We equip VR training stations that simulator builders fit into their own products. Trainees must feel what their fingertips touch, so we need a hand-worn finger exoskeleton controller for the right hand, one that renders touch but does not push back.

1. Touch: at each of the five fingertips, at least four spots that can be driven separately.
2. Movement: the hand opens flat and closes to a fist. Touch stays on the fingertips up to a full grip, taken as 55, 35 and 35 degrees at a finger's three joints. Bending a finger takes no more than 3 N at its tip.
3. Thumb controls: a two-axis stick and three buttons, all within reach of the same thumb while the unit is worn.
4. Tracking: our cameras follow the hand by its nails and finger backs. These stay bare.
5. Fit: one size, for a hand 185 mm long with finger roots about 25 mm apart. The girth adjusts by at least 15 mm, and the free hand does it up.
6. Mass: no more than 160 g.
7. Power and data: one 3.7 V rechargeable cell, three hours on a charge with touch running, charging by USB-C, Bluetooth to the station.
8. Knocks: it survives a 1 m drop. A fingertip that catches on something stands a 20 N pull in line with the finger, and folding either way, without breaking.
9. Skin: it is worn on bare, sweating hands. Nothing in it exceeds 60 V DC.
10. Repair: the cell can be changed without cutting or breaking anything.
11. Volume: 100 right-hand units a year. This is a premium product; feel and fit count for more than cost, but we won't carry a large outlay before the first lot.

The designer's answer:

**What the hand asks**

1. *Path length is the hard case.* A full grip turns a finger by 55 + 35 + 35 = 125 degrees, or 2.18 rad. Anything along its palm side lies about 13 mm from the joint axes, so its path shortens by 2.18 x 13 = 28 mm. The other cases are a 20 N in-line pull, a 1 m drop and sweat.

**Where to run along the finger**

2. *Five jointed strips lie on the palm side.* A glove hides the nails and finger backs from the cameras. A linkage over the backs hides them too, and must lengthen by a similar amount. The palm side leaves both bare and puts the touch element where the finger feels. The hinge pins stand 24 to 26 mm apart on the arc of the finger roots.

3. *Each strip's root slides and hinges.* With a fixed hinge the fingertip alone would slip 28 mm over its element. An aluminium slider therefore runs 10 mm down a steel T-rail. A rail for all 28 mm would reach 18 mm further down the palm, over the circuit board there and into whatever the hand grips. As drawn it has 10 mm, and loses touch at about 70 % of a full grip, which is too early for the brief.

**What each axis needs and gets**

No axis has a motor; springs only keep the strip on the finger.

4. *Take-up.* A strip of about 8 g weighs 0.08 N. The return spring (0.17 wire, 16.5 coils) has 0.0345 N/mm. Compressed from 24.3 to 14.4 it gives 0.34 N at home, and 0.69 N after 10 mm.

5. *Root hinge, -10 to 90 degrees on the fingers.* The weight beyond the hinge, 0.06 N at about 37 mm, asks 2.2 N mm. Flat wire of 0.7 x 0.3 in 12 turns gives 9.4 N mm/rad: 13 N mm at 80 degrees of preload, and 28 N mm in a fist. The 1.5 pin is pressed through an acetal sleeve inside the spring, so it needs no clips.

6. *Two finger bends, one rubber spine.* Pinned joints would need ten more hinges, each with a spring and with stops that a fold could break. Instead a polyurethane band of 90 Shore A, 9 x 2.3, runs from link to fingertip and bends between stiff pads. Taking 20 MPa, its section (9.1 mm4) gives 183 N mm2.
   - In a fist the index's first bend turns 112 degrees from its free shape over 13.9 mm. The strain is 1.95 / 13.9 x 1.2 = 17 %.
   - The little finger's second bend is the stiffest to the touch: 183 / 9.6 x 1.17 rad = 22 N mm, or 2.1 N at the element 10.8 mm away.
   - The band is cured with a backward set, so it presses lightly on a straight finger. That set has to be proved on first pieces.

7. *Thumb.* Its strip also swivels 24 degrees on its link, so that the thumb can reach the controls.

**Six touch spots in 10 x 18 mm**

8. *Piezo tongues.* Only two coin vibrators about 8 mm across would fit here, and each shakes the whole shell. A bought piezo plate has 2 x 3 free tongues, each with a pip, 5.8 mm apart across and 5.5 along. It runs at 52 V with its grounded layer toward the skin. Two 16-way drivers in the palm switch all thirty.

**Holding on to the hand**

9. *One harness.* Band, thumb loop, control cup and back strap are one nylon piece, 3 mm thick in the band, so no joint between them lies on the skin. An elastic tab turns round a buckle beside the little finger and catches on hook tape. The finger rails sit on a palm cover, the thumb's on a small plate.

10. *Thumb pod.* A pod 39.6 across stands beside the index finger. It holds a bought stick and three keys with 0.4 travel. Two keys stand 1.6 proud; the third is smaller and stands 0.8.

11. *Back housing.* Cell, radio and converter sit on the back of the hand, clear of the grip. All segments draw 52 V x 7.5 mA = 0.39 W. With converter losses and logic that is about 0.17 A from the 0.5 Ah cell. The radio module runs at most four of a fingertip's six segments at once, which brings it down to 0.135 A.

12. *Cables.* Each element needs seven conductors, so it gets a 0.7 mm eight-core cable. This lies on the spine's neutral layer, 1.2 from its face, where bending does not stretch it. A free loop passes round the hinge, and a sleeve in a pocket takes every pull. The flat cables run in one sealed groove to the back.

**Making a hundred**

- 22 kinds of nylon piece: PA12, printed from powder and tumbled. Moulds for all of them would be a large outlay at 100 units, and the closed thumb loop would need moving cores. Printing asks for 0.2 to 0.25 mm of play a side where pieces slide.
- Sliders: aluminium, printed from powder, since a cutter hardly reaches the pockets for the spring's legs; then blasted and anodised.
- Rails: 303 stainless, milled, since the T-section, threaded boss and spring post are one piece. Rail beds: 304 sheet, laser-cut and folded. Both are PTFE-coated.
- Spines, liners and key mat: rubber pressed in seven small two-part moulds.
- Sleeves: turned acetal, bore 1.45 H9 for the pin's grip.
- Springs: coiled from stainless wire. Circuit boards: FR4, etched and placed. Foam: cut from self-adhesive sheet.
- Bought: piezo plates, stick, switch, cell, pins, screws, tapes, carbon pills.

**Putting it together, and taking it apart**

1. Tape the palm board into the harness with its flat cable. Build the pod on its face, plug it in and snap it into the cup.
2. Fit foam, board, piezo plate and liner in each fingertip shell. Lay the cable in the spine, then button and bond on shell and pads.
3. Put the return spring in the slider, run it onto the rail and close the rail with its bed. Add torsion spring, link and pin, then screw on the spine.
4. Screw the thumb's strip to its plate and the plate to the harness, and seal its cable's groove. Screw the finger strips to the palm cover, plug them in, pot the board and close the cover.
5. Seal the flat cables' groove. Screw the housing base to the strap, sew on the elastic tab, fit board and cell, and snap on the lid.

For service, the lid is to unsnap, the cell is on tape, and the potting peels off.

**Against the brief**

The changes named below are not yet in the model that follows: those to the rails, pod, stick, second key, links' stops, lid's snaps and board coating. They hold up its release.

- Separate touch spots: met, six a fingertip, of which four can run at once. Each pip moves 0.03 mm; whether trainees feel them apart is to be tested.
- Flat hand to fist: the finger roots reach 90 degrees and the bends 80 and 60; to be tested on hands. The index pad clears the pod by only 0.25 mm, which the slider's play can use up, so the pod must move outward.
- Touch to full grip: missed. By estimate it holds to about 70 % of a full grip; then the fingertip slides off its element until the hand reopens. On some hands the slider reaches its end at half a grip, and the middle pad stands off. The finger rails and their return springs must give all 28 mm, with the palm board moved toward the wrist and the pod outward, since the index pad would run into it; whether a fist still closes over the rails and the thumb still reaches its controls has to be tried on a mock-up.
- Bending force: 2.1 N at the worst element by calculation, but not shown for every batch. Above 28 MPa, some 3 Shore harder, it passes 3 N, so the hardness must be held closely; the rubber's stiffness is to be tested.
- Thumb controls: missed for one key. The stick and two keys are in reach, though the second key has barely 0.05 mm of stroke to spare by estimate, less than printing holds, so it must stand prouder. The small third key needs the thumb's bare flank, or the thumb out of its shell. A stick with a push switch must take over its task; the cap then needs room to sink.
- Nails and finger backs bare: met on the strips, whose rims end 3 mm above the touch element. The back housing reaches about 12 mm past the hinge pins; if that hides the finger roots from the cameras, it must move toward the wrist.
- Fit and girth: about 7 mm in and 10 mm out by estimate, 17 against 15. The free hand draws the tab tight; both to be tested.
- Mass: not shown yet. By estimate it is 145 g as drawn, of which the sliders take 5 x 1 g more than they would in nylon. The longer steel rails and beds add about 2.4 g a finger, so 145 + 4 x 2.4 = 155 g. That leaves 5 g for palm cover and band to grow under the rails and out to the pod, and for any metal in the links' stops, which has to be worked out; to be weighed.
- Cell and USB-C: met, one 3.7 V cell, charged with 0.2 A. Bluetooth, by the radio module: to be tested. Run time: met by calculation. Every segment on without pause would give 0.5 / 0.17 = 2.9 h, minutes too few, so the radio module runs at most four of a fingertip's six at once: 0.39 / 3.7 / 3 = 0.035 A less, and 0.5 / 0.135 = 3.7 h. Ordinary use is to be tested.
- 1 m drop: to be tested.
- 20 N in line: met by calculation in slider and spine. The slider's stop faces carry 20 / 1.05 mm2 = 19 MPa, where aluminium bears over 100. The narrowest spine section, beside the thumb's swivel stop, carries 20 / 4.4 = 4.5 MPa, where such rubber bears about 30. The buttoned joints, the palm cover and its screws are to be tested.
- Folding: missed as yet. The spine folds unharmed, but a 20 N snag across the end of a 23 mm link asks 20 x 0.023 = 0.46 N m of the root's stops. A nylon slider would begin to yield at about 0.3 N m forward and 0.4 backward. Aluminium yields at three times nylon's stress or more, so the slider takes at least 3 x 0.3 = 0.9 N m. The link's stops, which meet it, are still nylon and must be worked out for the same load, and become metal if they yield; then to be tested.
- Sweat: palm board potted, cable grooves sealed. Pod and housing have open gaps, so their boards must be coated; to be tested. Voltage: met, 52 V of the 60 allowed.
- Cell change: tape and plug come undone uncut. The lid's barbs, 0.6 across on 0.2 of height, nearly lock against a pull and need a gentler slope; how the lid's snaps stand repeated opening is to be tested.
- Volume and outlay: suited to 100 a year; not costed. Moulds and piezo plates must be quoted before release.

design.py (build123d, millimetres) builds the pieces and their assembly, and ends with product, the parts list, where each made piece names the folder of its shop programs. Its other words: bodies: what moves as one, the first standing still; joins: how the copies of a body hold; joints: a tree, each at 0 in the pose drawn; holds_by: the pair that keeps a setting, or hand, or load; stops: copies that meet at the end of a range; springs: their two ends; cables: drawn only; order: each copy with the way it comes from, and how far; show: about six seconds of the product at work; stands: false if it is held, hung or bolted down; mounted: what a wall, door or bench holds; bends: pressed aside as the other moves; in_place: wound, tied or threaded where it sits; yearly: how many are made in a year; spec: the ratings, loads, sizes and flows of such a product; drives: what moves each axis; tolerances: datums, sizes and fits that matter, by piece. Part 1 of 3:

FILE: design.py
"""Hand-worn haptic VR controller, right hand: five jointed strips, a harness, a thumb pod and a back housing."""

import math
from collections import namedtuple
from functools import cache

from build123d import *


# ---------------------------------------------------------------- Harness and what lies on it
# The last: the outside of the harness, as rings of guide points (x, y) round the hand, one ring each LAST_STEP.
# A ring starts at the back of the hand and runs by the little finger's side, the palm and the ball of the thumb.
LAST_Z, LAST_STEP = -14, 12
LAST = [
    [(-4.5, 45.5), (-17, 43.5), (-25, 39), (-29.5, 31.5), (-29, 23.5), (-24.5, 14), (-19.5, 9.5), (-12, 7.5), (-2, 7.5), (8, 9), (16, 10), (21, 11), (27, 11), (30, 12), (32, 15), (33, 20.5), (33.5, 25.5), (30.5, 32.5), (25.5, 39), (12.5, 43)],
    [(-4.5, 45), (-19.5, 43), (-29.5, 38), (-34.5, 29.5), (-33, 21), (-27, 12), (-20, 7), (-11.5, 5), (-2, 4.5), (7, 4.5), (16, 3), (25, 1.5), (33.5, 1), (37.5, 4), (39.5, 10), (40, 17.5), (38.5, 24.5), (34.5, 32), (27.5, 38.5), (13.5, 43)],
    [(-4.5, 44.5), (-22, 42.5), (-34, 37), (-39.5, 27.5), (-37, 18.5), (-29.5, 10), (-20.5, 4.5), (-11, 2.5), (-2, 1.5), (6, -2), (16.5, -8.5), (31, -14), (44, -13.5), (48.5, -5.5), (48, 5), (47, 14.5), (43.5, 23.5), (38.5, 31.5), (29.5, 38), (14.5, 43)],
    [(-4.5, 44.5), (-24, 42), (-37.5, 36), (-43.5, 26), (-40.5, 16.5), (-31.5, 8.5), (-21, 3), (-10, 1.5), (-1, 0.5), (5.5, -6), (16.5, -17), (36, -25.5), (54, -24.5), (61, -11.5), (55.5, 2), (49.5, 12.5), (46.5, 21.5), (41, 30), (31, 37.5), (15, 42.5)],
    [(-4.5, 44), (-26.5, 41.5), (-41.5, 34), (-48, 24.5), (-43.5, 15), (-33.5, 7.5), (-21, 2.5), (-9, 1), (1, 0.5), (8, -6), (19, -17), (38, -29.5), (58.5, -29.5), (67.5, -12.5), (57.5, 0.5), (48, 9), (47, 18), (42, 28.5), (32, 36.5), (15.5, 42.5)],
    [(-4.5, 43.5), (-28.5, 40), (-45, 32), (-53, 22.5), (-47, 13.5), (-36, 7), (-21.5, 2), (-7, 0.5), (4, -0.5), (13, -4), (23, -11), (36, -25), (53, -26.5), (64, -9.5), (53.5, 0), (45.5, 6), (46.5, 15.5), (42.5, 26.5), (33, 35.5), (15.5, 42)],
    [(-4.5, 43), (-30.5, 37.5), (-50.5, 30), (-59, 20.5), (-52, 12.5), (-39, 6.5), (-22.5, 1.5), (-5.5, 0), (8, -1), (18.5, -1.5), (25.5, -6.5), (32, -15.5), (43.5, -15.5), (52, -5.5), (46, -0.5), (44, 5), (46.5, 14), (43, 25.5), (33, 35), (15.5, 41.5)],
    [(-5, 41), (-32, 35.5), (-54, 28.5), (-61.5, 20), (-55, 12), (-40, 7), (-22.5, 2), (-4, -0.5), (11.5, -1.5), (21.5, -0.5), (28.5, -1), (32.5, -3.5), (37.5, -2.5), (41, 0.5), (40.5, 3), (44, 7.5), (46, 15), (43, 26), (33, 34.5), (15.5, 39)],
    [(-5, 39), (-32.5, 34), (-54.5, 28.5), (-59.5, 19), (-55, 11.5), (-40, 8), (-22.5, 2.5), (-3, 0), (12, -0.5), (22, 0), (29, -0.5), (33, 1), (35.5, 2.5), (38, 4), (40.5, 6.5), (44, 10.5), (45, 16.5), (42, 26.5), (32, 32.5), (15.5, 35.5)],
    [(-5, 36.5), (-32.5, 33), (-54, 27.5), (-58.5, 19), (-55, 10.5), (-39.5, 7.5), (-21.5, 2.5), (-3, 1), (12, 0), (21.5, 0.5), (28.5, -0.5), (33, 0.5), (36, 3), (38.5, 5), (41.5, 8), (44, 12.5), (43, 18.5), (39.5, 25), (29.5, 29), (14.5, 33)],
    [(-5, 33.5), (-32.5, 32.5), (-54.5, 28), (-58.5, 18.5), (-55, 10), (-39, 7), (-21.5, 2.5), (-3, 1), (11.5, 0.5), (20.5, 0.5), (27.5, 0), (32.5, 0.5), (36.5, 2.5), (39.5, 5.5), (42, 9), (42.5, 14), (41.5, 19.5), (37, 23.5), (27, 25), (12.5, 30)],
    [(-5.5, 31.5), (-32.5, 30), (-55, 27.5), (-59, 18.5), (-55, 10.5), (-39, 6.5), (-21, 3), (-3, 1), (11, 0.5), (20, 0.5), (26.5, 0), (32.5, 0.5), (37, 2.5), (40, 5.5), (42, 10), (41.5, 14.5), (40, 20), (34.5, 22.5), (25, 22), (11, 28)],
    [(-6, 30.5), (-33, 28.5), (-55.5, 26.5), (-59.5, 18.5), (-55, 10.5), (-39, 6.5), (-21, 3), (-3.5, 1), (10, 0), (19, 0), (26, -0.5), (32.5, 0.5), (37, 2.5), (40, 6), (42, 10.5), (41, 15), (39.5, 19), (33.5, 22.5), (24.5, 24.5), (10.5, 27.5)],
]
# Edges run anticlockwise round the material, seen from outside.
BAND_WALL = 3
BAND_EDGE = [
    (-1.5, 1, 97), (-18, 3, 93), (-29, 4.5, 88), (-41, 8, 81), (-50, 11, 75), (-56, 14, 74.5), (-58, 21, 77), (-54.5, 25.5, 80), (-50.5, 28, 81.5),
    (-47.5, 29.5, 79), (-45, 31, 72), (-42, 32.5, 63.5), (-42.5, 32.5, 59), (-47, 30.5, 56), (-53, 23, 52.5), (-51, 15.5, 51), (-44, 10.5, 50),
    (-38, 7.5, 47.5), (-33, 6.5, 41.5), (-29.5, 6, 34), (-26.5, 6, 23.5), (-22, 5.5, 13.5), (-15, 4.5, 6), (-6, 3.5, 3), (4, 3, 2), (18.5, 0.5, 0), (30.5, -2.5, 2),
    (39, -5, 5), (46, -7.5, 9.5), (50, -2, 13), (50.5, 7.5, 16.5), (49.5, 12.5, 22), (48, 13.5, 31), (46.5, 12.5, 42), (46, 11, 52), (45, 9.5, 63), (44.5, 11, 70),
    (45, 15, 75), (43, 21.5, 80), (36, 29, 83.5), (31, 31.5, 83.5), (27, 33.5, 83.5), (23.8, 34, 86), (21, 32, 95), (17.8, 30, 104.5), (19.5, 28, 107.8),
    (24, 26.5, 109.3), (29, 25, 110), (36, 23, 109), (41.5, 17, 107), (42, 10, 105), (38, 4, 102.5), (31, 0, 100.5), (20, 0.5, 100),
]
THUMB_HOLE = [
    (44, -6, 62), (49, -4.5, 59), (54, -4.5, 53), (59, -6, 45), (62, -9.5, 37), (62.5, -14, 31.5), (60, -20, 28), (55, -24.5, 27.5), (49.5, -26.5, 29),
    (44, -27.5, 32.5), (39, -26.5, 37.5), (35, -23, 44), (32.5, -18, 50.5), (32.5, -14.5, 56), (35, -12, 60.5), (39, -9, 63),
]
COVER_HIGH, COVER_WALL = 3.1, 1.5
COVER_EDGE = [
    (34, 2, 93), (20.5, 0, 94), (4, 0.5, 92.5), (-4.5, 1, 90.5), (-20, 2.5, 86), (-28, 4.5, 82.5), (-39.5, 7.5, 76.5), (-46, 9.5, 72.5), (-48.5, 10, 69), (-47, 9.5, 60),
    (-43, 8.5, 54), (-38, 7, 52), (-33.5, 5.5, 49), (-30.5, 4.5, 45.5), (-26.5, 3.5, 44.5), (-18.5, 2, 46.5), (-5.5, 0, 50.5), (12.5, -1.5, 58), (25, -2.5, 64), (33, -3, 69),
    (36, 0, 74), (36.5, 3, 83), (37, 3, 91),
]
COVER_PATCH_AT, COVER_PATCH_D, COVER_PATCH_THICK = (29.5, -2.5, 71.5), 5, 0.8  # the wall is thicker where the index slider's sweep cuts into it
THUMB_PLATE_HIGH = 2.2
THUMB_PLATE_EDGE = [
    (20.5, -7.5, 50.5), (19, -7, 49.5), (17, -7, 47), (12.5, -6.5, 41), (8.5, -6.5, 33), (7, -6.5, 25), (10, -8, 18), (14.5, -9.5, 14), (17, -11, 13.5), (19.5, -12.5, 15.5),
    (26, -19, 22), (31, -23, 27), (33, -24.5, 29), (33, -24.5, 31), (32, -23.5, 34), (30, -21, 39.5), (27.5, -15.5, 47), (24.5, -11.5, 49.5), (22, -9, 50.5),
]
SEAT_GAP = 0.1  # between the harness and what lies on it
PLAY = 0.25  # a side, where a printed piece slides or is pushed home
SEAM = Plane((43, 11.5, 90), x_dir=(1, 0, 0), z_dir=(0, 1, 0.28))  # where the back strap begins
SEAM_WIDE, SEAM_DEEP = 0.6, 0.4  # the strap is the spring by which the band opens, so it is one with the harness under the seam
# Cables lie in grooves in the skin side. A sunk tape seals each groove and the slots at its ends against sweat
Way = namedtuple("Way", "points wide deep seal slot slots")  # slot: across and along; slots: how far along the way, or back from its end
TRUNK_WAY = Way(((21.5, -1, 69.5), (26.5, -1, 72), (32, -1, 76), (37, 2, 82), (42, 9, 87), (44, 17, 91), (39, 24, 95), (31, 27, 97.5), (25.5, 29, 96.5), (21.5, 30.5, 95)),
                5.4, 0.6, 9.5, (5.4, 2), (5, 24, -4.5))
THUMB_WAY = Way(((19, -13, 38), (16, -8, 43), (13.5, -4, 49), (10, -1, 56), (7.5, -1, 62), (6, -1, 67)), 1.8, 1.1, 6, (1.8, 5.5), (5.5, -5.5))
SEAL_THICK, SEAL_SUNK = 0.15, 0.2
THUMB_POCKET_AT, THUMB_POCKET, THUMB_POCKET_DEEP = (19, -11.5, 41), (8, 7, 2), 1.2  # under its plate the thumb's cable turns into its way
# A strip's cable goes under the cover in a groove. A sleeve that is shrunk on it lies in a pocket there, and takes every pull
CABLE_SUNK, INLET_END, BAY_AT, BAY_D, CABLE_STOP_D, CABLE_STOP_LONG, HOLD_DOWN = 0.75, -2, -4, 5.4, 1.6, 3, (-1.2, 1.2, -1.5, 2.5)
# The band closes beside the little finger. An elastic tab comes from the housing, turns round the bar of a buckle, and is drawn tight
# onto hook tape outside by its free end, which is creased back, clear of the charging plug. It takes in 7 or lets out 10.
# The buckle's place counts from the housing's crown
BUCKLE, BUCKLE_THICK, BUCKLE_HIGH, BUCKLE_START, BUCKLE_SLOT, BUCKLE_ROUND = Pos(-50.1, -29, -2.3), 2.6, 11, 2, (16, 1.7), 4.5
TAB_WIDE, TAB_THICK, TAB_PULL, HOOK_THICK, HOOK_LONG = 15, 1.2, 6, 0.6, 9.5
TAB_LIP, STITCH_AT = (-24.7, -20), -23.8  # angles round the housing
TAB_LIP_DEEP, TAB_LIP_THICK, STITCH_D, STITCH_PITCH = 9.9, 1.7, 1, 3
PLATE_PEG_AT, PLATE_PEG_D = (14, -7, 36), 2.5

# ---------------------------------------------------------------- Screws
# Thread-forming screws go 2 d or more into nylon, M1.6 machine screws 1 to 1.5 d into the steel rails.
SCREW_D, PILOT_D, CLEAR_D, COARSE_D = 1.6, 1.25, 1.8, 2
HEAD_D, PAN_D, HEAD_HIGH, SUNK_HEAD_HIGH, COUNTERBORE_D = 3.0, 3.2, 1.3, 0.9, 3.6
UNDER_HEAD = 1.3  # what a head clamps of the piece that it is sunk in
SHORT_SCREW, LONG_SCREW, FLANGE_D, FLANGE_THICK, FLANGE_HIGH = 5, 6, 4.2, 0.4, 0.75
RAIL_SCREW_LONG, THUMB_SCREW_LONG, SUNK_SCREW_LONG = 5, 4, 4

# ---------------------------------------------------------------- Root of a strip
# Origin on the hinge pin; z runs along the rail to the fingertip, y toward the skin.
BARREL_R, BARREL_W, LINK_W, KNUCKLE_W, SIDE_PLAY = 3.6, 10, 9, 7, 0.2
PIN_D, PIN_LONG, PIN_FREE_D = 1.5, 10, 1.7  # ISO 2338 m6, pressed through the sleeve, which the knuckle's cheeks keep from walking
ROOT_RANGE, THUMB_ROOT_RANGE, SWIVEL_RANGE = (-10, 90), (0, 60), (-24, 0)
# Angles count from +y toward +z. Backward the link's two ears meet the slider's walls, forward its web meets the knuckle's shoulders.
# A snag asks 0.46 N m of the stops; a nylon slider would bear 0.4 at the back stop and 0.3 at the front, so it is aluminium. Its eyes would bear 315 N in nylon, and bear at least three times that now
BACK_STOP, FRONT_STOP, NECK_ANGLE = -12, 135, -35
CHEEK_ANGLE = BACK_STOP - 6  # the knuckle's cheeks fill the neck up to the link's web
EYE_R, EAR_R, EAR_ANGLE = 2.2, 5.9, 18
# The spring is flat wire of 2100 MPa, wound on edge. It lays the strip against the finger with 13 N mm as drawn, which is six times
# the moment of the strip's weight, and with 28 N mm (1130 MPa) in a fist
SPRING_WIRE, SPRING_R, SPRING_PITCH, SPRING_LEG, SPRING_PRELOAD = (0.7, 0.3), 2.3, 0.31, 5, 80
SPRING_ENDS, SPRING_TURNS = (-8, 4), 12  # where the legs leave the coil for the slider and for the link
SPRING_ROOM_W, SPRING_ROOM_R, LEG_ROOM, HOOD_ANGLE = 4.4, 2.8, (1.2, 0.9), 142
SLEEVE_D, SLEEVE_BORE, SLEEVE_LONG, SLEEVE_CHAMFER = 3.5, 1.45, 4.1, 0.2  # the spring's arbor
LINK_FRONT, LINK_BACK, NOSE_ROUNDS = -1.4, 1.6, (1.6, 1.3)
GUSSET_END = 10  # from the ears a gusset runs out along the link's skin side
FOOT_Y, FOOT_W, FOOT_SPAN = 2, 6.6, (-10.5, -4.2)  # the foot fills part of the wedge between link and spine
FOOT_SCREW, FOOT_PEG, SPIGOT_D, PEG_D = -6, -9.4, 3.2, 1.6  # from the link's end
PAD_SEAT, FOOT_SQUEEZE = 3.2, 0.25  # the screw draws the base pad onto the spigot, and so the spine into the foot
SWIVEL_AT, SWIVEL_SPAN, SWIVEL_PLAY = -13.2, (-15.4, -6.5), 0.1  # the thumb's strip turns sideways on its spigot, to follow the thumb to the pod
SWIVEL_PEG, SWIVEL_PEG_D = -8.3, 3  # the swivel's stop, both ways
# The cable is bonded in a slot in the link's side. From there a free loop passes round the pin's end to the harness, so that nothing pays out
LOOP_X = -5.6
LOOP = [(-0.8, 0.7, -90), (2.2, -2.3, 0), (7, -2.3, 0)]  # y, z and heading
SLIDER_W, SLIDER_FRONT, SLIDER_END, TAKE_UP = 9.4, 0.3, -18, 10  # all the travel that the rail has; in a fist the finger slides back in its shell as well
RAIL_W, NECK_W, RAIL_TOP, RAIL_HEAD, RAIL_START, RAIL_STOP = 5.8, 3.6, 3.8, 0.7, -5.5, -5.4
BED_W, BED_TOP, BED_BOTTOM, BED_END, COVER_TOP = 7.4, 6.3, 7.1, -28, 6.5
LIP_END, NECK_ROUND, TAB_W, TAB_R = -13.6, 0.8, 5.6, 0.8  # the slider's lips run between the rail's heel and the bed's tab
RAIL_END, NECK_SPAN, BED_THICK = BED_END + 0.7, (LIP_END - TAKE_UP, RAIL_STOP - TAB_R - 0.2), round(BED_BOTTOM - BED_TOP, 1)
RAIL_SCREW, RAIL_BOSS_D, RAIL_BOSS_END, RAIL_TAPPED, RAIL_DRILLED = -20.5, 3.4, 8.4, 3.1, 3.7
SUNK_SCREW, SUNK_SEAT, SEAT_PAD_END = -10.5, 8.6, 8.1  # the screw's tip stays inside the rail, clear of the return spring
SEAT_PAD_W, SEAT_PAD_TIP = BED_W + 2, BED_END - 1  # the pad under a bed reaches past the bed's recess
# A coil spring in the slider bears on a post of the rail, and returns the slider with 0.34 N at home and 0.69 N at the far end
RETURN_WIRE, RETURN_D, RETURN_COILS, RETURN_FITTED, RETURN_FREE = 0.17, 2.5, 16.5, 14.4, 24.3
RETURN_Y, RETURN_ROOM, POST_W, POST_THICK, POST_FACE = 2.5, 2.8, 2.3, 0.8, -17.5

# ---------------------------------------------------------------- Spine and pads of a strip
# Origin on the spine's face; z runs to the fingertip, y toward the skin.
SPINE_W, SPINE_THICK, SPINE_EDGE, SPINE_PLAY, RIM_W, RIM_HIGH = 9, 2.3, 0.4, 0.15, 0.9, 0.2
NEUTRAL = 1.2  # the layer that keeps its length as the spine bends
STUD_W, STUD_LONG, STUD_TOP, STUD_HEAD, STUD_BARB = 3.4, 5, 1.05, 0.6, 0.6  # pads and shells are buttoned into the spine's back, and bonded
# The cable is bedded on the neutral layer, in an open groove of the spine's back. It rises to the element in a slot, and leaves for the link by a notch
TAIL_X, GROOVE_W, CHANNEL_W, RAMP_SPAN, NOTCH_END = -2.9, 0.8, 1, (-24, -17), -4.4
BEND_GAP, BEND_REACH = 0.6, 3.6  # from a bend to the nearer pad, and to each end of its arc
PAD_R, PAD_CROWN, PAD_RIM, PAD_CORNER, PAD_EDGE, EASED_EDGE = 11.6, 0.8, 7.1, 3.5, 0.5, 0.4
PAD_HOLLOW_R, PAD_HOLLOW = 13, 4
TIP_WALL, TIP_DOME = 1.5, 16.5
ELEMENT_W, ELEMENT_LONG, ELEMENT_CORNER, ELEMENT_FROM_TIP, ELEMENT_FLOOR = 10, 18, 2, 27.8, 3.1
FOAM_THICK, TIP_BOARD_THICK, PIEZO_THICK, TAIL_LANDS = 0.5, 0.4, 0.2, -3.2
# Each segment is a free tongue of two 0.04 PZT-5H layers under a grounded 0.04 shim. At 52 V its pip draws back 0.03, or presses 0.08 N less.
# A hard press lays the tongue on the board after 0.08
SEGMENTS, SEGMENT_PITCH, FIRST_ROOT, TONGUE, TONGUE_X, TONGUE_SLOT, TONGUE_GAP = (2, 3), 5.5, 7.7, (3.6, 4.4), 2.9, 0.3, 0.08
PIP_D, PIP_FROM_ROOT, PIP_HIGHS = 1.6, 3.5, (1.2, 0.9, 1.2)  # the pips follow the round of the fingertip
LINER_WALL, LINER_INSET, LINER_WINDOW = 0.9, 0.8, (4.9, -8.1, 7.9)
BEND_RANGES, THUMB_BEND_RANGES, BACK_BEND = (80, 60), (60, 60), 9

# The spine is polyurethane rubber, 90 Shore A (20 MPa), so a snag or a fall folds it without harm; a fist strains it by 17 to 18 %.
# It is free from the link's foot to the middle pad's stud, and from there to TIP_FREE past the second bend. Each free length is set back
# from the worn pose by its preset, so that the element presses on a straight finger with 0.17 to 0.2 N, and stays there up to 5 g
TIP_FREE = 6
Size = namedtuple("Size", "pad first_gap second_gap tip spine_on_tip")
LONG = Size(17.5, 3.4, 2.4, 38.5, 25)
SHORT = Size(17.5, 1.2, 1.2, 38.5, 25)
LITTLE = Size(11, 1.2, 1.2, 29, 15.5)
Link = namedtuple("Link", "long lean wedge twist splay span notch keeper swivels", defaults=[False])  # the cable leaves the spine at notch, and is fast in the link at keeper
LONG_LINK = Link(23, -1, 9, 0, 0, ROOT_RANGE, (-3.6, 0, -8.4), (-4.1, 1.2, 6.5))
RING_LINK = Link(20, 2, 9, 0, 0, ROOT_RANGE, LONG_LINK.notch, LONG_LINK.keeper)
LITTLE_LINK = Link(14.5, 4, 9, 12, 3, ROOT_RANGE, (-3.1, 0.3, -7.2), (-4.4, 1.4, 5.4))  # it ends short of the first bend, so that this can fold
THUMB_LINK = Link(20.5, -9, 14, -29, -10, THUMB_ROOT_RANGE, (-2.9, 0.3, -6.6), (-4.1, 2.4, 6.2), swivels=True)
Strip = namedtuple("Strip", "name pin yaw fan pitch link size bends presets anchor")  # anchor: how far along the rail the cable's stop lies
INDEX = Strip("index", (24.5, -9.2, 100), -3, 0, -3, LONG_LINK, LONG, (10, 2), (42, 20), -9)
MIDDLE = Strip("middle", (-1.5, -8.6, 98), -4, -4, -3, LONG_LINK, LONG, INDEX.bends, INDEX.presets, -10.5)
RING = Strip("ring", (-26, -5.8, 92), -9, -9.5, -2, RING_LINK, SHORT, (17, 2), (34, 19), -13)
PINKIE = Strip("little", (-47, -0.5, 81), -19, -15, 1, LITTLE_LINK, LITTLE, (23, 2), (16, 9), -13)
THUMB = Strip("thumb", (29.6, -27.8, 48.6), -46, 45, -19, THUMB_LINK, SHORT, (21, 13), RING.presets, -9)
FINGERS = [INDEX, MIDDLE, RING, PINKIE]
STRIPS = [*FINGERS, THUMB]

# ---------------------------------------------------------------- Pod
# Origin in the middle of its face; z out of the face, x toward the back of the hand.
POD = Pos(44.5, -11.5, 85) * Rot(Z=-16) * Rot(Y=-6) * Plane.YZ.location
POD_R, POD_DEEP, POD_ROUND, POD_WALL, FACE_THICK = 19.8, 12.5, 7.5, 1.4, 1.4
POD_SUNK, POD_BLEND, POD_BLEND_SPAN = 1.3, 2, (-50, 45)  # the cup is one with the harness, and flows into the band
STICK_AT, STICK_TILT, STICK_PIVOT, STICK_HOLE_D = (5.4, 5.2), 18, -5.4, 12.4
STICK_BODY, STICK_BODY_HIGH, GIMBAL_R, GIMBAL_LONG, STICK_HUB_R, STICK_SHAFT, STICK_SHAFT_TOP = 15, 3.3, 2, 9, 1.4, (2, 1.2), 2
CAP_R, CAP_NECK_R, CAP_SPAN, CAP_DISH, SKIRT_R, SKIRT_WALL, SKIRT_ANGLE = 5.7, 3.9, (2.9, 5.2), (3.6, 0.7), 7.6, 0.8, 62
Key = namedtuple("Key", "name at d proud")
KEYS = [Key("A", (-9.6, 5.9), 7, 1.6), Key("B", (-5.7, -5.4), 7, 1.6), Key("menu", (4.6, -10.7), 5.8, 0.8)]
KEY_TRAVEL, KEY_FLANGE, KEY_COLLAR, KEY_FOOT = 0.4, 0.8, -3, -5  # a key closes while it still stands proud, before the thumb's strip meets the face
# The mat is silicone of 55 Shore A. A key's web gives way at about 1 N
MAT_THICK, MAT_R, PLUNGER_R, DOME_WEB, DOME_RISE, PILL_D, PILL_THICK = 0.7, 5.2, 2.3, 0.3, 0.6, 3, 0.5
MAT_PEGS, MAT_PEG_D, MAT_VENT = [(-13, -1.6), (10.5, -6.5)], 1.4, (0.8, 0.25)
POD_BOARD_R, POD_BOARD_TOP, POD_BOARD_THICK = 17, -7.8, 0.8
POD_BOARD_FLATS = [(13, 18), (13, -7), (6.5, -18), (18, -18), (18, 18)]  # clear of the harness
POD_SCREWS = [(-3.5, 13.6), (-3.2, -13.6)]  # they hold the board to the face
POD_CATCHES, POD_CATCH = (35, 125, 215, 305), (4, 4.4)  # round the face; wide and high
CATCH_THICK, CATCH_BARB, CATCH_LEAD = 0.9, 0.35, 1.4
POD_RESTS = [(-12, 3), (-8, -8), (3.5, -8), (3, 6)]  # posts under the board
POD_PLUG = (-3, -1)

# ---------------------------------------------------------------- Back housing
# Origin on its crown; x along it toward the thumb, y outward, z toward the fingers.
HOUSING = Pos(-10, 45.9, 87) * Rot(Z=-1.5) * Rot(Y=-19) * Rot(X=10.5)
HOUSING_R, HOUSING_CROWN_R, HOUSING_TOP_R = 124, 140, 185
HOUSING_HALF, HOUSING_HALF_HIGH, HOUSING_DEEP, HOUSING_WALL, HOUSING_ROUND, HOUSING_DRAFT = 45.3, 20.7, 9.35, 1.5, 2.4, 5
BASE_FLOOR, STRAP_SEAT, BELLY_SPAN, BELLY_HALF, BELLY_BEVEL = 8.3, 9.7, (-42.5, 31), 14.5, 25
CELL_RIB_START, CELL_RIB_THICK, CELL_RIB_TOP = 8, 1.3, 3.5  # a rib on each side of the cell ties the belly to the screws
STRAP_SCREW_X, STRAP_SCREW_Z, STRAP_BOSS_D, STRAP_BOSS_TOP, SOCKET_WALL = 38, 8.5, 4, -12, 1  # the base is screwed down on two bosses of the strap
SADDLE = (-3.8, 5, -3, 3)
ENTRY_ANGLE, LID_RIB_ANGLE = 19, 8  # where the cables come in, and where the lid stands on the base
LID_CATCHES, LID_CATCH = [(-14, 1), (14, 1), (-19, -1), (14, -1)], (5, 4.6)  # angle and side; wide and high
CELL, CELL_BOARD, CELL_ANGLE, CELL_FLOOR, TAPE_THICK = (37, 25, 6), 4, 7, 10.2, 0.2  # pouch cell 602535, with 0.6 of room to swell under the lid and the flat cables
MAIN_ANGLE, MAIN_FLOOR, MAIN_THICK, MAIN_SPAN, MAIN_HALF = -11, 7.9, 0.8, (-21, 16), 15
MAIN_PEGS = [(-14, -9), (-14, 9)]
LAMPS, LAMP_HOLE_D = {"charge": (-19, -8.4), "status": (-19, 8.4)}, 1.2
USB_MOUTH, USB_PLUG, USB_FRONT = (9.6, 3.7), (13.2, 7), -22.2  # USB Type-C receptacle, and room for its plug
SWITCH_AT, SWITCH_BODY, SWITCH_KNOB, SWITCH_TRAVEL = (-4, 12.6), (6.7, 2.6, 1.4), (1.3, 1.5, 1.1), 1.5
SLIDE_STEM, SLIDE_FLANGE, SLIDE_HIGH, SLIDE_PLAY = 4, (14, 1), 1.8, 0.2  # the flange runs in a channel, so that the slide cannot cock
MAIN_PLUGS = {"trunk": (13.4, 3.2), "pod": (13.4, -3.8), "cell": (13, 10.2)}

# ---------------------------------------------------------------- Palm board
PALM = Pos(1, 1.05, 69) * Rot(Z=-3.3) * Rot(Y=-19) * Plane.XZ.location
PALM_SPAN, PALM_THICK, BOSS_ROOM = ((-20.5, 21.5), (-9.5, 9)), 0.6, 3.2
PALM_PLUGS = {"little": (-18.2, 0.5), "ring": (-12.5, 6.7), "middle": (-5.3, 6.7), "index": (12, 6.7), "thumb": (4, -3.5), "trunk": (19.2, -4.5)}
THUMB_NOTCH = (3, -6)  # wide, and where it ends: the thumb's cable comes up through it
POTTING_RIM, POTTING_HIGH = 0.8, 2.1  # once the cables are plugged in, board and sockets are potted against sweat
# From its stop each cable lies still on its way to the board, as points (x, y, heading).
ROUTES = {
    "index": [(20.3, 10.9, 165), (15.2, 12.6, 175), (12, 9.5, 270)],
    "middle": [(-3.2, 13.8, 230), (-5.3, 10.2, 265)],
    "ring": [(-22.1, 13.2, 0), (-15.5, 13.2, 0), (-12.5, 10.2, 270)],
    "little": [(-42.8, 9.2, 0), (-36, 9.2, 340), (-24.5, 0.5, 0)],
    "thumb": [(2.7, 0.5, 270), (-0.2, -2.4, 180)],  # in its pocket
}
# The strips' cables are round, 8 x 44 AWG; trunk and pod cable are flat, 4.5 wide; the cell's leads are 32 AWG, as its JST SUR plug takes.
TAIL_D, FLEX_D, LEAD_D = 0.7, 0.15, 0.4


# ---------------------------------------------------------------- The last, and panels cut from it
def weights(t):
    return (1 - t) ** 3 / 6, (3 * t**3 - 6 * t * t + 4) / 6, (-3 * t**3 + 3 * t * t + 3 * t + 1) / 6, t**3 / 6


def last_point(u, z):
    """The point of the last at height z; u counts guide points round the ring."""
    v = (z - LAST_Z) / LAST_STEP
    i, j = math.floor(u), min(max(math.floor(v), 1), len(LAST) - 3)
    mix = [(a * b, LAST[j + q - 1][(i + p - 1) % len(LAST[0])]) for p, a in enumerate(weights(u - i)) for q, b in enumerate(weights(v - j))]
    return sum(w * p[0] for w, p in mix), sum(w * p[1] for w, p in mix), z


def last_frame(u, z):
    """The point, its rates round and up, and the outward normal."""
    here = Vector(last_point(u, z))
    along, up = (Vector(last_point(u + 0.001, z)) - here) * 1000, (Vector(last_point(u, z + 0.01)) - here) * 100
    return here, along, up, along.cross(up).normalized()


def on_last(point):
    """The nearest point of the last, and the outward normal there."""
    point = Vector(point)
    spot, z = tuple(point), point.Z
    u = min((k / 2 for k in range(2 * len(LAST[0]))), key=lambda k: math.dist(last_point(k, z), spot))
    for _ in range(8):
        here, along, up, normal = last_frame(u, z)
        miss, square = point - here, along.cross(up).length
        u += 0.8 * miss.cross(up).dot(normal) / square
        z += 0.8 * along.cross(miss).dot(normal) / square
    return here, normal


def under_last(point, deep):
    here, normal = on_last(point)
    return here - normal * deep


@cache
def last(offset):
    """The last as a solid, grown by offset."""
    rings, count = [], len(LAST[0])
    for k in range(1, len(LAST) - 1):
        z = LAST_Z + k * LAST_STEP
        points = [p + n * offset for p, _, _, n in (last_frame(i, z) for i in range(count))]
        if k in (1, len(LAST) - 2):
            points = [Vector(p.X, p.Y, z) for p in points]
        rings.append(Wire([Edge.make_spline(points, periodic=True, parameters=list(range(count + 1)))]))
    return Solid.make_loft(rings)


def rim(edge, low, high, bulge, inset=0, step=4):
    """A wall that stands on the last along a closed edge, from below offset low to above high, rounded between the two."""
    line = Edge.make_spline([on_last(p)[0] for p in edge], periodic=True)
    count = 4 * round(line.length / step / 4)
    stations = [(*on_last(line @ (k / count)), line % (k / count)) for k in range(count)]
    rings = []
    for t in (-1.6, 0, 1.6):
        points = [p + n * ((low + high) / 2 + t * (high - low) / 2) + n.cross(way) * (inset + bulge * t * t) for p, n, way in stations]
        at = lambda k: points[k % count]
        rate = lambda k: ((at(k + 1) - at(k - 1)) * 8 - at(k + 2) + at(k - 2)) / 12
        stretch = lambda k: Edge.make_spline([at(k + i) for i in range(5)], [rate(k), rate(k + 4)], parameters=list(range(5)), scale=False)
        rings.append(Wire([stretch(k) for k in range(0, count, 4)]))
    return Shell.make_loft(rings)


def part_at(solid, wall, point):
    """What stays of a solid, once a wall has parted it, round a point."""
    return next(s for s in solid.split(wall, keep=Keep.ALL) if s.is_inside(point))


@cache
def coat(low, high):
    return (last(high) - last(low)).solid()


def panel(edge, low, high, within, bulge=0.5, inset=0, step=4):
    """The layer of the last between two offsets, inside an edge that runs anticlockwise seen from outside."""
    return part_at(coat(low, high), rim(edge, low, high, bulge, inset, step), under_last(within, -(low + high) / 2))


@cache
def way_line(way):
    return Edge.make_spline([on_last(p)[0] for p in way.points])


def on_way(way, along):
    """A place on a way, so far from its start, or back from its end: x to the side, y outward, z along."""
    line = way_line(way)
    share = along / line.length + (along < 0)
    here, normal = on_last(line @ share)
    across = normal.cross(line % share)
    return Plane(here, x_dir=across, z_dir=across.cross(normal)).location


def way_stations(way, first=0, last=None):
    """Places about 4 apart, from one distance along a way to another."""
    long = way_line(way).length
    last = long if last is None else last % long
    count = round((last - first) / 4)
    return [on_way(way, first + (last - first) * k / count) for k in range(count + 1)]


def along_skin(stations, wide, low, high):
    """A strip along a way, from low to high inside the band's skin side."""
    section = oblong(-wide / 2, wide / 2, low - BAND_WALL, high - BAND_WALL).face().outer_wire()
    return Solid.make_loft([place * section for place in stations])


def slot(way, at):
    """Where a cable passes through the band."""
    across, along = way.slot
    return on_way(way, at) * layer(oblong(-across / 2 - 0.1, across / 2 + 0.1, -along / 2, along / 2, 0.5), -BAND_WALL - 0.5, 0.6)


def groove(way):
    """A way's slots, the cable's groove and the seal's rebate."""
    channel = along_skin(way_stations(way, way.slots[0], way.slots[-1]), way.wide, -1, way.deep)
    return [*(slot(way, at) for at in way.slots), channel, along_skin(way_stations(way), way.seal + 0.5, -1.2, SEAL_SUNK)]


# ---------------------------------------------------------------- Places
def root_place(strip):
    return Pos(strip.pin) * Rot(Z=strip.yaw) * Rot(Y=strip.fan) * Rot(X=strip.pitch)


def foot_place(link):
    """The spine's face at the link's end, seen from the pin."""
    stand_off = FOOT_Y + SPINE_W / 2 * abs(math.sin(math.radians(link.twist)))
    return Rot(X=link.lean) * Pos(0, stand_off, link.long) * Rot(X=link.wedge) * Rot(Z=link.twist) * Rot(Y=link.splay)


def screw_at(link):
    return SWIVEL_AT if link.swivels else FOOT_SCREW


def screw_seat(link):
    return PAD_SEAT + (SWIVEL_PLAY if link.swivels else 0)


def bend(at, angle):
    return Pos(0, NEUTRAL, at) * Rot(X=angle) * Pos(0, -NEUTRAL, 0)


def middle_long(size):
    """From the first bend to the second."""
    return size.first_gap + size.pad + size.second_gap - 2 * BEND_GAP


def middle_centre(size):
    """From the first bend to the middle of the middle pad."""
    return size.first_gap - BEND_GAP + size.pad / 2


def middle_on_base(strip):
    return bend(BEND_GAP, strip.bends[0])


def tip_on_base(strip):
    return middle_on_base(strip) * bend(middle_long(strip.size), strip.bends[1])


def base_place(strip):
    return root_place(strip) * foot_place(strip.link)


def middle_place(strip):
    return base_place(strip) * middle_on_base(strip)


def tip_place(strip):
    return base_place(strip) * tip_on_base(strip)


def apex_place(strip):
    return tip_place(strip) * Pos(0, 0, BEND_GAP + strip.size.tip)


def element_place(strip, above):
    """A layer of the fingertip element: x across, y to the wrist, z toward the skin."""
    return apex_place(strip) * Pos(0, ELEMENT_FLOOR + above, ELEMENT_LONG / 2 - ELEMENT_FROM_TIP) * Rot(X=-90)


def harness_seat(strip):
    """How far behind the pin the harness lies, at the rail's screw."""
    return COVER_TOP + (THUMB_PLATE_HIGH if strip is THUMB else COVER_HIGH)


def rail_screw_place(strip):
    return root_place(strip) * Pos(0, harness_seat(strip) + UNDER_HEAD, RAIL_SCREW) * Rot(X=-90)


def anchor_place(strip):
    """On the harness, over the cable's stop: y to the fingertip, z outward."""
    root = root_place(strip)
    here, normal = on_last((root * Pos(LOOP_X, harness_seat(strip), strip.anchor)).position)
    return Plane(here, x_dir=Plane(root).z_dir.cross(normal), z_dir=normal).location


def on_housing(angle, deep):
    """A plane under the housing's outside: x along it, z outward."""
    return Pos(0, -HOUSING_R, 0) * Rot(Z=-angle) * Pos(0, HOUSING_R - deep, 0) * Rot(X=-90)


MAIN, CELL_BAY = on_housing(MAIN_ANGLE, MAIN_FLOOR), on_housing(CELL_ANGLE, CELL_FLOOR)


def on_lid_wall(angle, side):
    """On the base's floor, at the inside of the lid's long wall: y out through the wall, z up it."""
    floor = on_housing(angle, BASE_FLOOR)
    x, y, _ = floor.position
    slope = math.asin(x / HOUSING_TOP_R) if side > 0 else 0
    out, up = Vector(math.sin(slope), 0, side * math.cos(slope)), (floor * Pos(0, 0, 1)).position - floor.position
    z = side * (HOUSING_HALF_HIGH - HOUSING_WALL - HOUSING_TOP_R * (1 - math.cos(slope)))
    return Plane((x, y, z), x_dir=out.cross(up), z_dir=up - out * up.dot(out)).location


def on_pod_wall(angle):
    """Under the pod's face, at the inside of the cup: y out through the wall, z down it."""
    return Rot(Z=angle - 90) * Pos(0, POD_R - POD_WALL - 0.1, -FACE_THICK) * Rot(Y=180)


STRAP_BOSSES = [Pos(STRAP_SCREW_X, STRAP_BOSS_TOP, z) * Rot(X=-90) for z in (-STRAP_SCREW_Z, STRAP_SCREW_Z)]
CABLE_ENTRY = on_housing(ENTRY_ANGLE, STRAP_SEAT)


# ---------------------------------------------------------------- Small helpers
def level(y):
    """A sketch plane across a strip, y toward the skin; its x is the strip's x and its y the strip's z."""
    return Plane.XZ.offset(-y)


def polar(r, angle):
    return r * math.cos(math.radians(angle)), r * math.sin(math.radians(angle))


def oblong(x0, x1, y0, y1, r=0):
    with BuildSketch() as outline:
        with Locations(((x0 + x1) / 2, (y0 + y1) / 2)):
            RectangleRounded(abs(x1 - x0), abs(y1 - y0), r) if r else Rectangle(abs(x1 - x0), abs(y1 - y0))
    return outline.sketch


def tongue(wide, start, tip):
    """A strip along y, square at start and round at tip."""
    centre = tip - math.copysign(wide / 2, tip - start)
    with BuildSketch() as outline:
        with BuildLine():
            Polyline((-wide / 2, centre), (-wide / 2, start), (wide / 2, start), (wide / 2, centre))
            ThreePointArc((wide / 2, centre), (0, tip), (-wide / 2, centre))
        make_face()
    return outline.sketch


def sector(inner, outer, start, end):
    with BuildSketch() as outline:
        with BuildLine():
            ThreePointArc(*(polar(outer, a) for a in (start, (start + end) / 2, end)))
            ThreePointArc(*(polar(inner, a) for a in (start, (start + end) / 2, end)))
            Line(polar(inner, start), polar(outer, start))
            Line(polar(inner, end), polar(outer, end))
        make_face()
    return outline.sketch


def layer(outline, y0, y1):
    """An outline in a strip's x and z, from y0 to y1."""
    return Solid.extrude(level(y0) * outline.face(), (0, y1 - y0, 0))


def post(place, d, z0, z1):
    """A cylinder along the z of a place."""
    return Solid.make_cylinder(d / 2, abs(z1 - z0), Plane(place * Pos(0, 0, min(z0, z1))))


def peg(z, d, y0, y1):
    """A cylinder on a strip's middle line, toward the skin."""
    return post(Pos(0, 0, z) * Rot(X=-90), d, y0, y1)


def slab(place, outline, z0, z1):
    return place * Solid.extrude(Pos(0, 0, z0) * outline.face(), (0, 0, z1 - z0))


def sunk_screw_hole(seat, deep=4, clear=CLEAR_D):
    """Clearance and counterbore under a seat whose z points to what is screwed on."""
    return post(seat, clear, -UNDER_HEAD, 3).fuse(post(seat, COUNTERBORE_D, -UNDER_HEAD - deep, -UNDER_HEAD))


def catch(place, wide, high):
    """A snap arm that stands along a wall, with its barb."""
    back, under = -PLAY - CATCH_THICK, high - CATCH_LEAD
    outline = [(back, -0.5), (-PLAY, -0.5), (-PLAY, under), (CATCH_BARB, under + 0.2), (CATCH_BARB, under + 0.4), (-PLAY, high), (back, high)]
    return place * Solid.extrude(Plane.YZ.offset(-wide / 2) * Face(Wire.make_polygon(outline)), (wide, 0, 0))


def catch_seat(place, wide, high):
    """The recess in the wall that the barb hooks into."""
    return slab(place, oblong(-wide / 2 - PLAY, wide / 2 + PLAY, -PLAY, CATCH_BARB + 0.15), high - CATCH_LEAD + 0.05, high)


def under_housing(span, deep, thick, wide):
    """A curved strip in line with the buckle, from one angle round the housing to another."""
    arc = Pos(0, -HOUSING_R) * sector(HOUSING_R - deep - thick, HOUSING_R - deep, 90 - span[1], 90 - span[0])
    return slab(Pos(0, 0, BUCKLE.position.Z), arc, -wide / 2, wide / 2)


# ---------------------------------------------------------------- Harness and covers
@cache
def band():
    """The harness's wall with its back strap, and the cable grooves in the skin side."""
    whole = panel(BAND_EDGE, -BAND_WALL, 0, PALM.position)
    whole = part_at(whole, rim(THUMB_HOLE, -BAND_WALL, 0, 0.5), under_last(PALM.position, BAND_WALL / 2))
    for cut in groove(TRUNK_WAY) + groove(THUMB_WAY):
        whole -= cut
    return whole


def seam():
    return slab(SEAM.location, oblong(-40, 15, -22, 30), -SEAM_WIDE / 2, SEAM_WIDE / 2) - last(-SEAM_DEEP)


def palm_outline(more=0):
    (x0, x1), (y0, y1) = PALM_SPAN
    with BuildSketch() as outline:
        add(oblong(x0 - more, x1 + more, y0 - more, y1 + more, 1.5 + more))
    return outline.sketch


def thumb_pocket_place():
    root, (here, normal) = root_place(THUMB), on_last(THUMB_POCKET_AT)
    return Plane(here, x_dir=((root * Pos(0, 0, 1)).position - root.position).cross(normal), z_dir=normal).location


def thumb_pocket():
    wide, long, corner = THUMB_POCKET
    return slab(thumb_pocket_place(), oblong(-wide / 2, wide / 2, -long / 2, long / 2, corner), -THUMB_POCKET_DEEP, 2)


def cable_inlet(strip):
    """The cable's groove, the pocket for its stop, and a bay in which it turns toward the board."""
    place, across, along, floor = anchor_place(strip), CABLE_STOP_D / 2 + 0.1, CABLE_STOP_LONG / 2 + 0.1, -CABLE_SUNK - GROOVE_W / 2
    pocket = slab(place, oblong(-across, across, -along - 0.5, along), -CABLE_SUNK - CABLE_STOP_D / 2, 1)
    return pocket.fuse(slab(place, oblong(-CHANNEL_W / 2, CHANNEL_W / 2, BAY_AT, INLET_END - strip.anchor), floor, 1), post(place * Pos(0, BAY_AT), BAY_D, floor, 1))


def saddle(top):
    """The seat round a boss of the strap, on which the housing's floor is screwed down."""
    return (slab(top, oblong(*SADDLE, 1), -10, 0) & drum(HOUSING_DEEP + 0.05)) - drum(STRAP_SEAT + 2)

def make_harness():
    rail_seats = [rail_screw_place(strip) * Pos(0, 0, -UNDER_HEAD) * Rot(X=180) for strip in STRIPS]
    buckle, (window, gap) = HOUSING * BUCKLE, BUCKLE_SLOT
    start = Plane(buckle * level(BUCKLE_START).location)
    with BuildPart() as harness:
        add(band())
        add(seam(), mode=Mode.SUBTRACT)
        add(buckle * layer(oblong(-10, 25, -20, 20), BUCKLE_START, 20), mode=Mode.SUBTRACT)  # from here the band's end runs straight on, as the buckle
        end = harness.faces().filter_by(GeomType.PLANE).sort_by_distance(start.origin)[0]
        with BuildPart() as upstand:
            extrude(end, BUCKLE_HIGH - BUCKLE_START, dir=-start.z_dir)
            add(slab(buckle * Plane.YZ.location, oblong(-10, BUCKLE_HIGH, -window / 2 - BUCKLE_ROUND - 0.2, window / 2 + BUCKLE_ROUND + 0.2, BUCKLE_ROUND), -10, 10), mode=Mode.INTERSECT)
        add(buckle * layer(oblong(-6, 6, -window / 2, window / 2), -gap, 20), mode=Mode.SUBTRACT)
        add(slab(buckle, tongue(BUCKLE_THICK, BUCKLE_HIGH, 0), -window / 2 - 0.2, window / 2 + 0.2))
        add(slab(PALM, palm_outline(POTTING_RIM), 0, 4), mode=Mode.SUBTRACT)
        add([post(seat, 5.2, -1.5, 0) for seat in rail_seats])
        add([post(seat, 6, 0, 2) for seat in rail_seats], mode=Mode.SUBTRACT)
        add([sunk_screw_hole(seat, clear=COARSE_D) for seat in rail_seats], mode=Mode.SUBTRACT)
        add(root_place(THUMB) * peg(SUNK_SCREW, 5, BED_BOTTOM, SUNK_SEAT + 0.3), mode=Mode.SUBTRACT)
        add(root_place(THUMB) * layer(tongue(SEAT_PAD_W + 2 * SIDE_PLAY, -8.3, SEAT_PAD_TIP - SIDE_PLAY), BED_BOTTOM, SEAT_PAD_END + SEAT_GAP), mode=Mode.SUBTRACT)
        add(post(plate_peg_place(), PLATE_PEG_D + 0.4, -1.4, 1), mode=Mode.SUBTRACT)
        add(thumb_pocket(), mode=Mode.SUBTRACT)
        add([cable_inlet(strip) for strip in STRIPS], mode=Mode.SUBTRACT)
        for top in STRAP_BOSSES:
            add([post(HOUSING * top, STRAP_BOSS_D, -6.2, 0), HOUSING * saddle(top)])
            add(post(HOUSING * top, PILOT_D, SOCKET_WALL - LONG_SCREW - 0.5, 0), mode=Mode.SUBTRACT)
        add(HOUSING * layer(oblong(0, BELLY_SPAN[1] + 0.3, -HOUSING_HALF_HIGH, HOUSING_HALF_HIGH), -20, 0), mode=Mode.SUBTRACT)
        add(slab(POD * Pos(0.2, -0.2), pod_board_outline(), POD_BOARD_TOP - POD_BOARD_THICK - 0.2, 0), mode=Mode.SUBTRACT)
        add(POD * pod_cup() - last(-POD_SUNK) - slot(TRUNK_WAY, TRUNK_WAY.slots[1]))
        add(POD * pod_blend())
    return harness.part


def seal_piece(way):
    with BuildPart() as seal:
        add(along_skin(way_stations(way), way.seal, SEAL_SUNK - SEAL_THICK - 0.01, SEAL_SUNK - 0.01))
    return seal.part


def make_trunk_seal():
    return seal_piece(TRUNK_WAY)


def make_thumb_seal():
    return seal_piece(THUMB_WAY)


def make_band_tab():
    """It is sewn under the lip of the housing's base."""
    x, y, z = BUCKLE.position
    inner, outer = x + (BUCKLE_THICK + TAB_THICK) / 2, x - (BUCKLE_THICK + TAB_THICK) / 2 - HOOK_THICK
    end, stitch = (on_housing(angle, TAB_LIP_DEEP + TAB_LIP_THICK + TAB_THICK / 2).position for angle in (TAB_LIP[1] - 0.3, STITCH_AT))
    corner, turn = end + (stitch - end) * (inner - end.X) / (stitch - end).X, y - TAB_THICK / 2 + (inner - outer) / 2 - 0.15
    flap, crease = outer - TAB_THICK - 0.4, y + BUCKLE_HIGH - TAB_THICK - 0.2
    with BuildPart() as tab:
        with BuildSketch(Plane.XY.offset(z)):
            with BuildLine():
                FilletPolyline(end, corner, (inner, turn), radius=2 * TAB_THICK)
                TangentArc((inner, turn), (outer, turn), tangent=(0, -1))
                Line((outer, turn), (outer, crease))
                TangentArc((outer, crease), (flap, crease), tangent=(0, 1))
                Line((flap, crease), (flap, crease - TAB_PULL))
            trace(line_width=TAB_THICK)
        extrude(amount=TAB_WIDE / 2, both=True)
    return tab.part


def make_hook_pad():
    with BuildPart() as pad:
        extrude(oblong(-BUCKLE_THICK / 2 - HOOK_THICK, -BUCKLE_THICK / 2, BUCKLE_HIGH - HOOK_LONG, BUCKLE_HIGH), TAB_WIDE / 2, both=True)
    return pad.part


def make_cable_stop():
    with BuildPart() as sleeve:
        Cylinder(CABLE_STOP_D / 2, CABLE_STOP_LONG)
        Hole(TAIL_D / 2)
    return sleeve.part


def plate_peg_place():
    here, normal = on_last(PLATE_PEG_AT)
    return Plane(here, z_dir=normal).location


def cover_patch():
    here, normal = on_last(COVER_PATCH_AT)
    return post(Plane(here + normal * (COVER_HIGH - COVER_WALL), z_dir=normal).location, COVER_PATCH_D, -COVER_PATCH_THICK, COVER_WALL / 2)


def rail_pad(seat):
    """What carries a rail on the cover or the thumb plate: a pad, and a boss for each screw."""
    pad = layer(tongue(SEAT_PAD_W, -8.5, SEAT_PAD_TIP), BED_BOTTOM + 0.3, SEAT_PAD_END)
    return pad.fuse(peg(SUNK_SCREW, 4.6, BED_BOTTOM, SUNK_SEAT + 0.1), peg(RAIL_SCREW, 5.6, BED_BOTTOM, seat))


def rail_seat(strip):
    """What a cover gives way to: the bed, the slider's sweep, the rail's boss and its two screws."""
    bed = layer(tongue(BED_W + 0.4, 0, BED_END - 0.2), 0, BED_BOTTOM)
    sweep = layer(oblong(-SLIDER_W / 2 - 0.3, SLIDER_W / 2 + 0.3, SLIDER_END - TAKE_UP - 0.3, 0), 0, BED_TOP + 0.15)
    boss_room = 12 if strip is THUMB else RAIL_BOSS_END + 0.2
    cone_top, cone_long = SUNK_SEAT - SUNK_HEAD_HIGH + (HEAD_D - SCREW_D) / 2 + 0.1, (PAN_D - CLEAR_D) / 2
    countersink = Solid.make_cone(CLEAR_D / 2, PAN_D / 2, cone_long, Plane((0, cone_top - cone_long, SUNK_SCREW), z_dir=(0, 1, 0)))
    holes = [peg(RAIL_SCREW, RAIL_BOSS_D + 2 * PLAY, 5, boss_room), peg(RAIL_SCREW, COARSE_D, 5, 12), peg(SUNK_SCREW, CLEAR_D, 5, 12), countersink, peg(SUNK_SCREW, PAN_D, cone_top, 12)]
    return root_place(strip) * bed.fuse(sweep, *holes)


def make_palm_cover():
    places = [(root_place(strip), harness_seat(strip)) for strip in FINGERS]
    with BuildPart() as cover:
        add(panel(COVER_EDGE, SEAT_GAP, COVER_HIGH, PALM.position, bulge=0.7))
        add(panel(COVER_EDGE, -1, COVER_HIGH - COVER_WALL, PALM.position, bulge=0, inset=2), mode=Mode.SUBTRACT)
        add(cover_patch())
        add([place * rail_pad(seat) for place, seat in places])
        add([slab(anchor_place(strip), oblong(*HOLD_DOWN), 2 * SEAT_GAP, COVER_HIGH - COVER_WALL + 0.3) for strip in FINGERS])  # they keep the cables' stops down
        add([rail_seat(strip) for strip in FINGERS], mode=Mode.SUBTRACT)
        add([place * peg(RAIL_SCREW, 5.8, seat, 12) for place, seat in places], mode=Mode.SUBTRACT)
        add(POD * pod_bowl(-0.2, 5), mode=Mode.SUBTRACT)
    return cover.part


def make_thumb_plate():
    place = root_place(THUMB)
    with BuildPart() as plate:
        add(panel(THUMB_PLATE_EDGE, SEAT_GAP, THUMB_PLATE_HIGH, PLATE_PEG_AT, step=2))
        add(place * rail_pad(harness_seat(THUMB)))
        add(place * peg(RAIL_SCREW, 5.8, harness_seat(THUMB), 12), mode=Mode.SUBTRACT)
        add(post(plate_peg_place(), PLATE_PEG_D, -1.2, 1))
        add(rail_seat(THUMB), mode=Mode.SUBTRACT)
    return plate.part


# ---------------------------------------------------------------- Rail, slider, link
def bed_outline(tab_end):
    with BuildSketch() as outline:
        add(tongue(BED_W, RAIL_STOP - TAB_R - 0.5, BED_END))
        add(oblong(-TAB_W / 2, TAB_W / 2, SUNK_SCREW, tab_end))
        for z, d in ((RAIL_SCREW, RAIL_BOSS_D + 0.4), (SUNK_SCREW, COARSE_D)):
            with Locations((0, z)):
                Circle(d / 2, mode=Mode.SUBTRACT)
    return outline.sketch


def make_rail_bed():
    """The steel plate that the slider runs on; its tab closes the rail once the slider is on."""
    fold = (BED_TOP - TAB_R, RAIL_STOP - TAB_R)
    with BuildPart() as bed:
        extrude(level(BED_TOP) * bed_outline(fold[1]), -BED_THICK)
        with BuildSketch(Plane.YZ):
            add(Pos(fold) * sector(TAB_R, TAB_R + BED_THICK, 0, 90))
            add(oblong(RAIL_TOP, fold[0], RAIL_STOP, RAIL_STOP + BED_THICK))
        extrude(amount=TAB_W / 2, both=True)
    return bed.part


def make_rail():
    """Steel, for a snagged strip pulls on it with a hand's force."""
    point = PILOT_D / 2 * math.tan(math.radians(20))
    with BuildPart() as rail:
        extrude(level(RAIL_TOP) * tongue(RAIL_W, RAIL_START, RAIL_END), -RAIL_HEAD)
        with BuildSketch(level(RAIL_TOP)) as neck:
            add(oblong(-NECK_W / 2, NECK_W / 2, *NECK_SPAN))
            add(tongue(RAIL_W, NECK_SPAN[0], RAIL_END))  # the heel
            fillet([v for v in neck.vertices() if abs(abs(v.X) - NECK_W / 2) < 0.01 and v.Y < RAIL_SCREW], NECK_ROUND)
        extrude(amount=RAIL_TOP - BED_TOP)
        add(peg(RAIL_SCREW, RAIL_BOSS_D, BED_TOP, RAIL_BOSS_END))
        chamfer(rail.faces().sort_by(Axis.Y)[-1].edges(), 0.2)
        add(layer(oblong(-POST_W / 2, POST_W / 2, POST_FACE - POST_THICK, POST_FACE), RAIL_TOP - POST_W, RAIL_TOP))
        add(peg(SUNK_SCREW, SCREW_D, RAIL_TOP, BED_TOP), mode=Mode.SUBTRACT)
        add(peg(RAIL_SCREW, SCREW_D, RAIL_BOSS_END - RAIL_TAPPED, RAIL_BOSS_END), mode=Mode.SUBTRACT)
        add(peg(RAIL_SCREW, PILOT_D, RAIL_BOSS_END - RAIL_DRILLED, RAIL_BOSS_END), mode=Mode.SUBTRACT)
        add(Solid.make_cone(PILOT_D / 2, 0, point, Plane((0, RAIL_BOSS_END - RAIL_DRILLED, RAIL_SCREW), z_dir=(0, -1, 0))), mode=Mode.SUBTRACT)
    return rail.part


def leg_room(angle, way):
    """A pocket for the spring's leg that leaves the coil at angle, in the sense of way; the leg bears on its roof."""
    (high, wide), roof = LEG_ROOM, SPRING_R + SPRING_WIRE[0] / 2
    outline = Rot(Z=angle) * oblong(roof - high, roof, 0, way * (SPRING_LEG + 0.5))
    return slab(Plane.YZ.location, outline, way * (SPRING_ROOM_W / 2 - wide), way * SPRING_ROOM_W / 2)
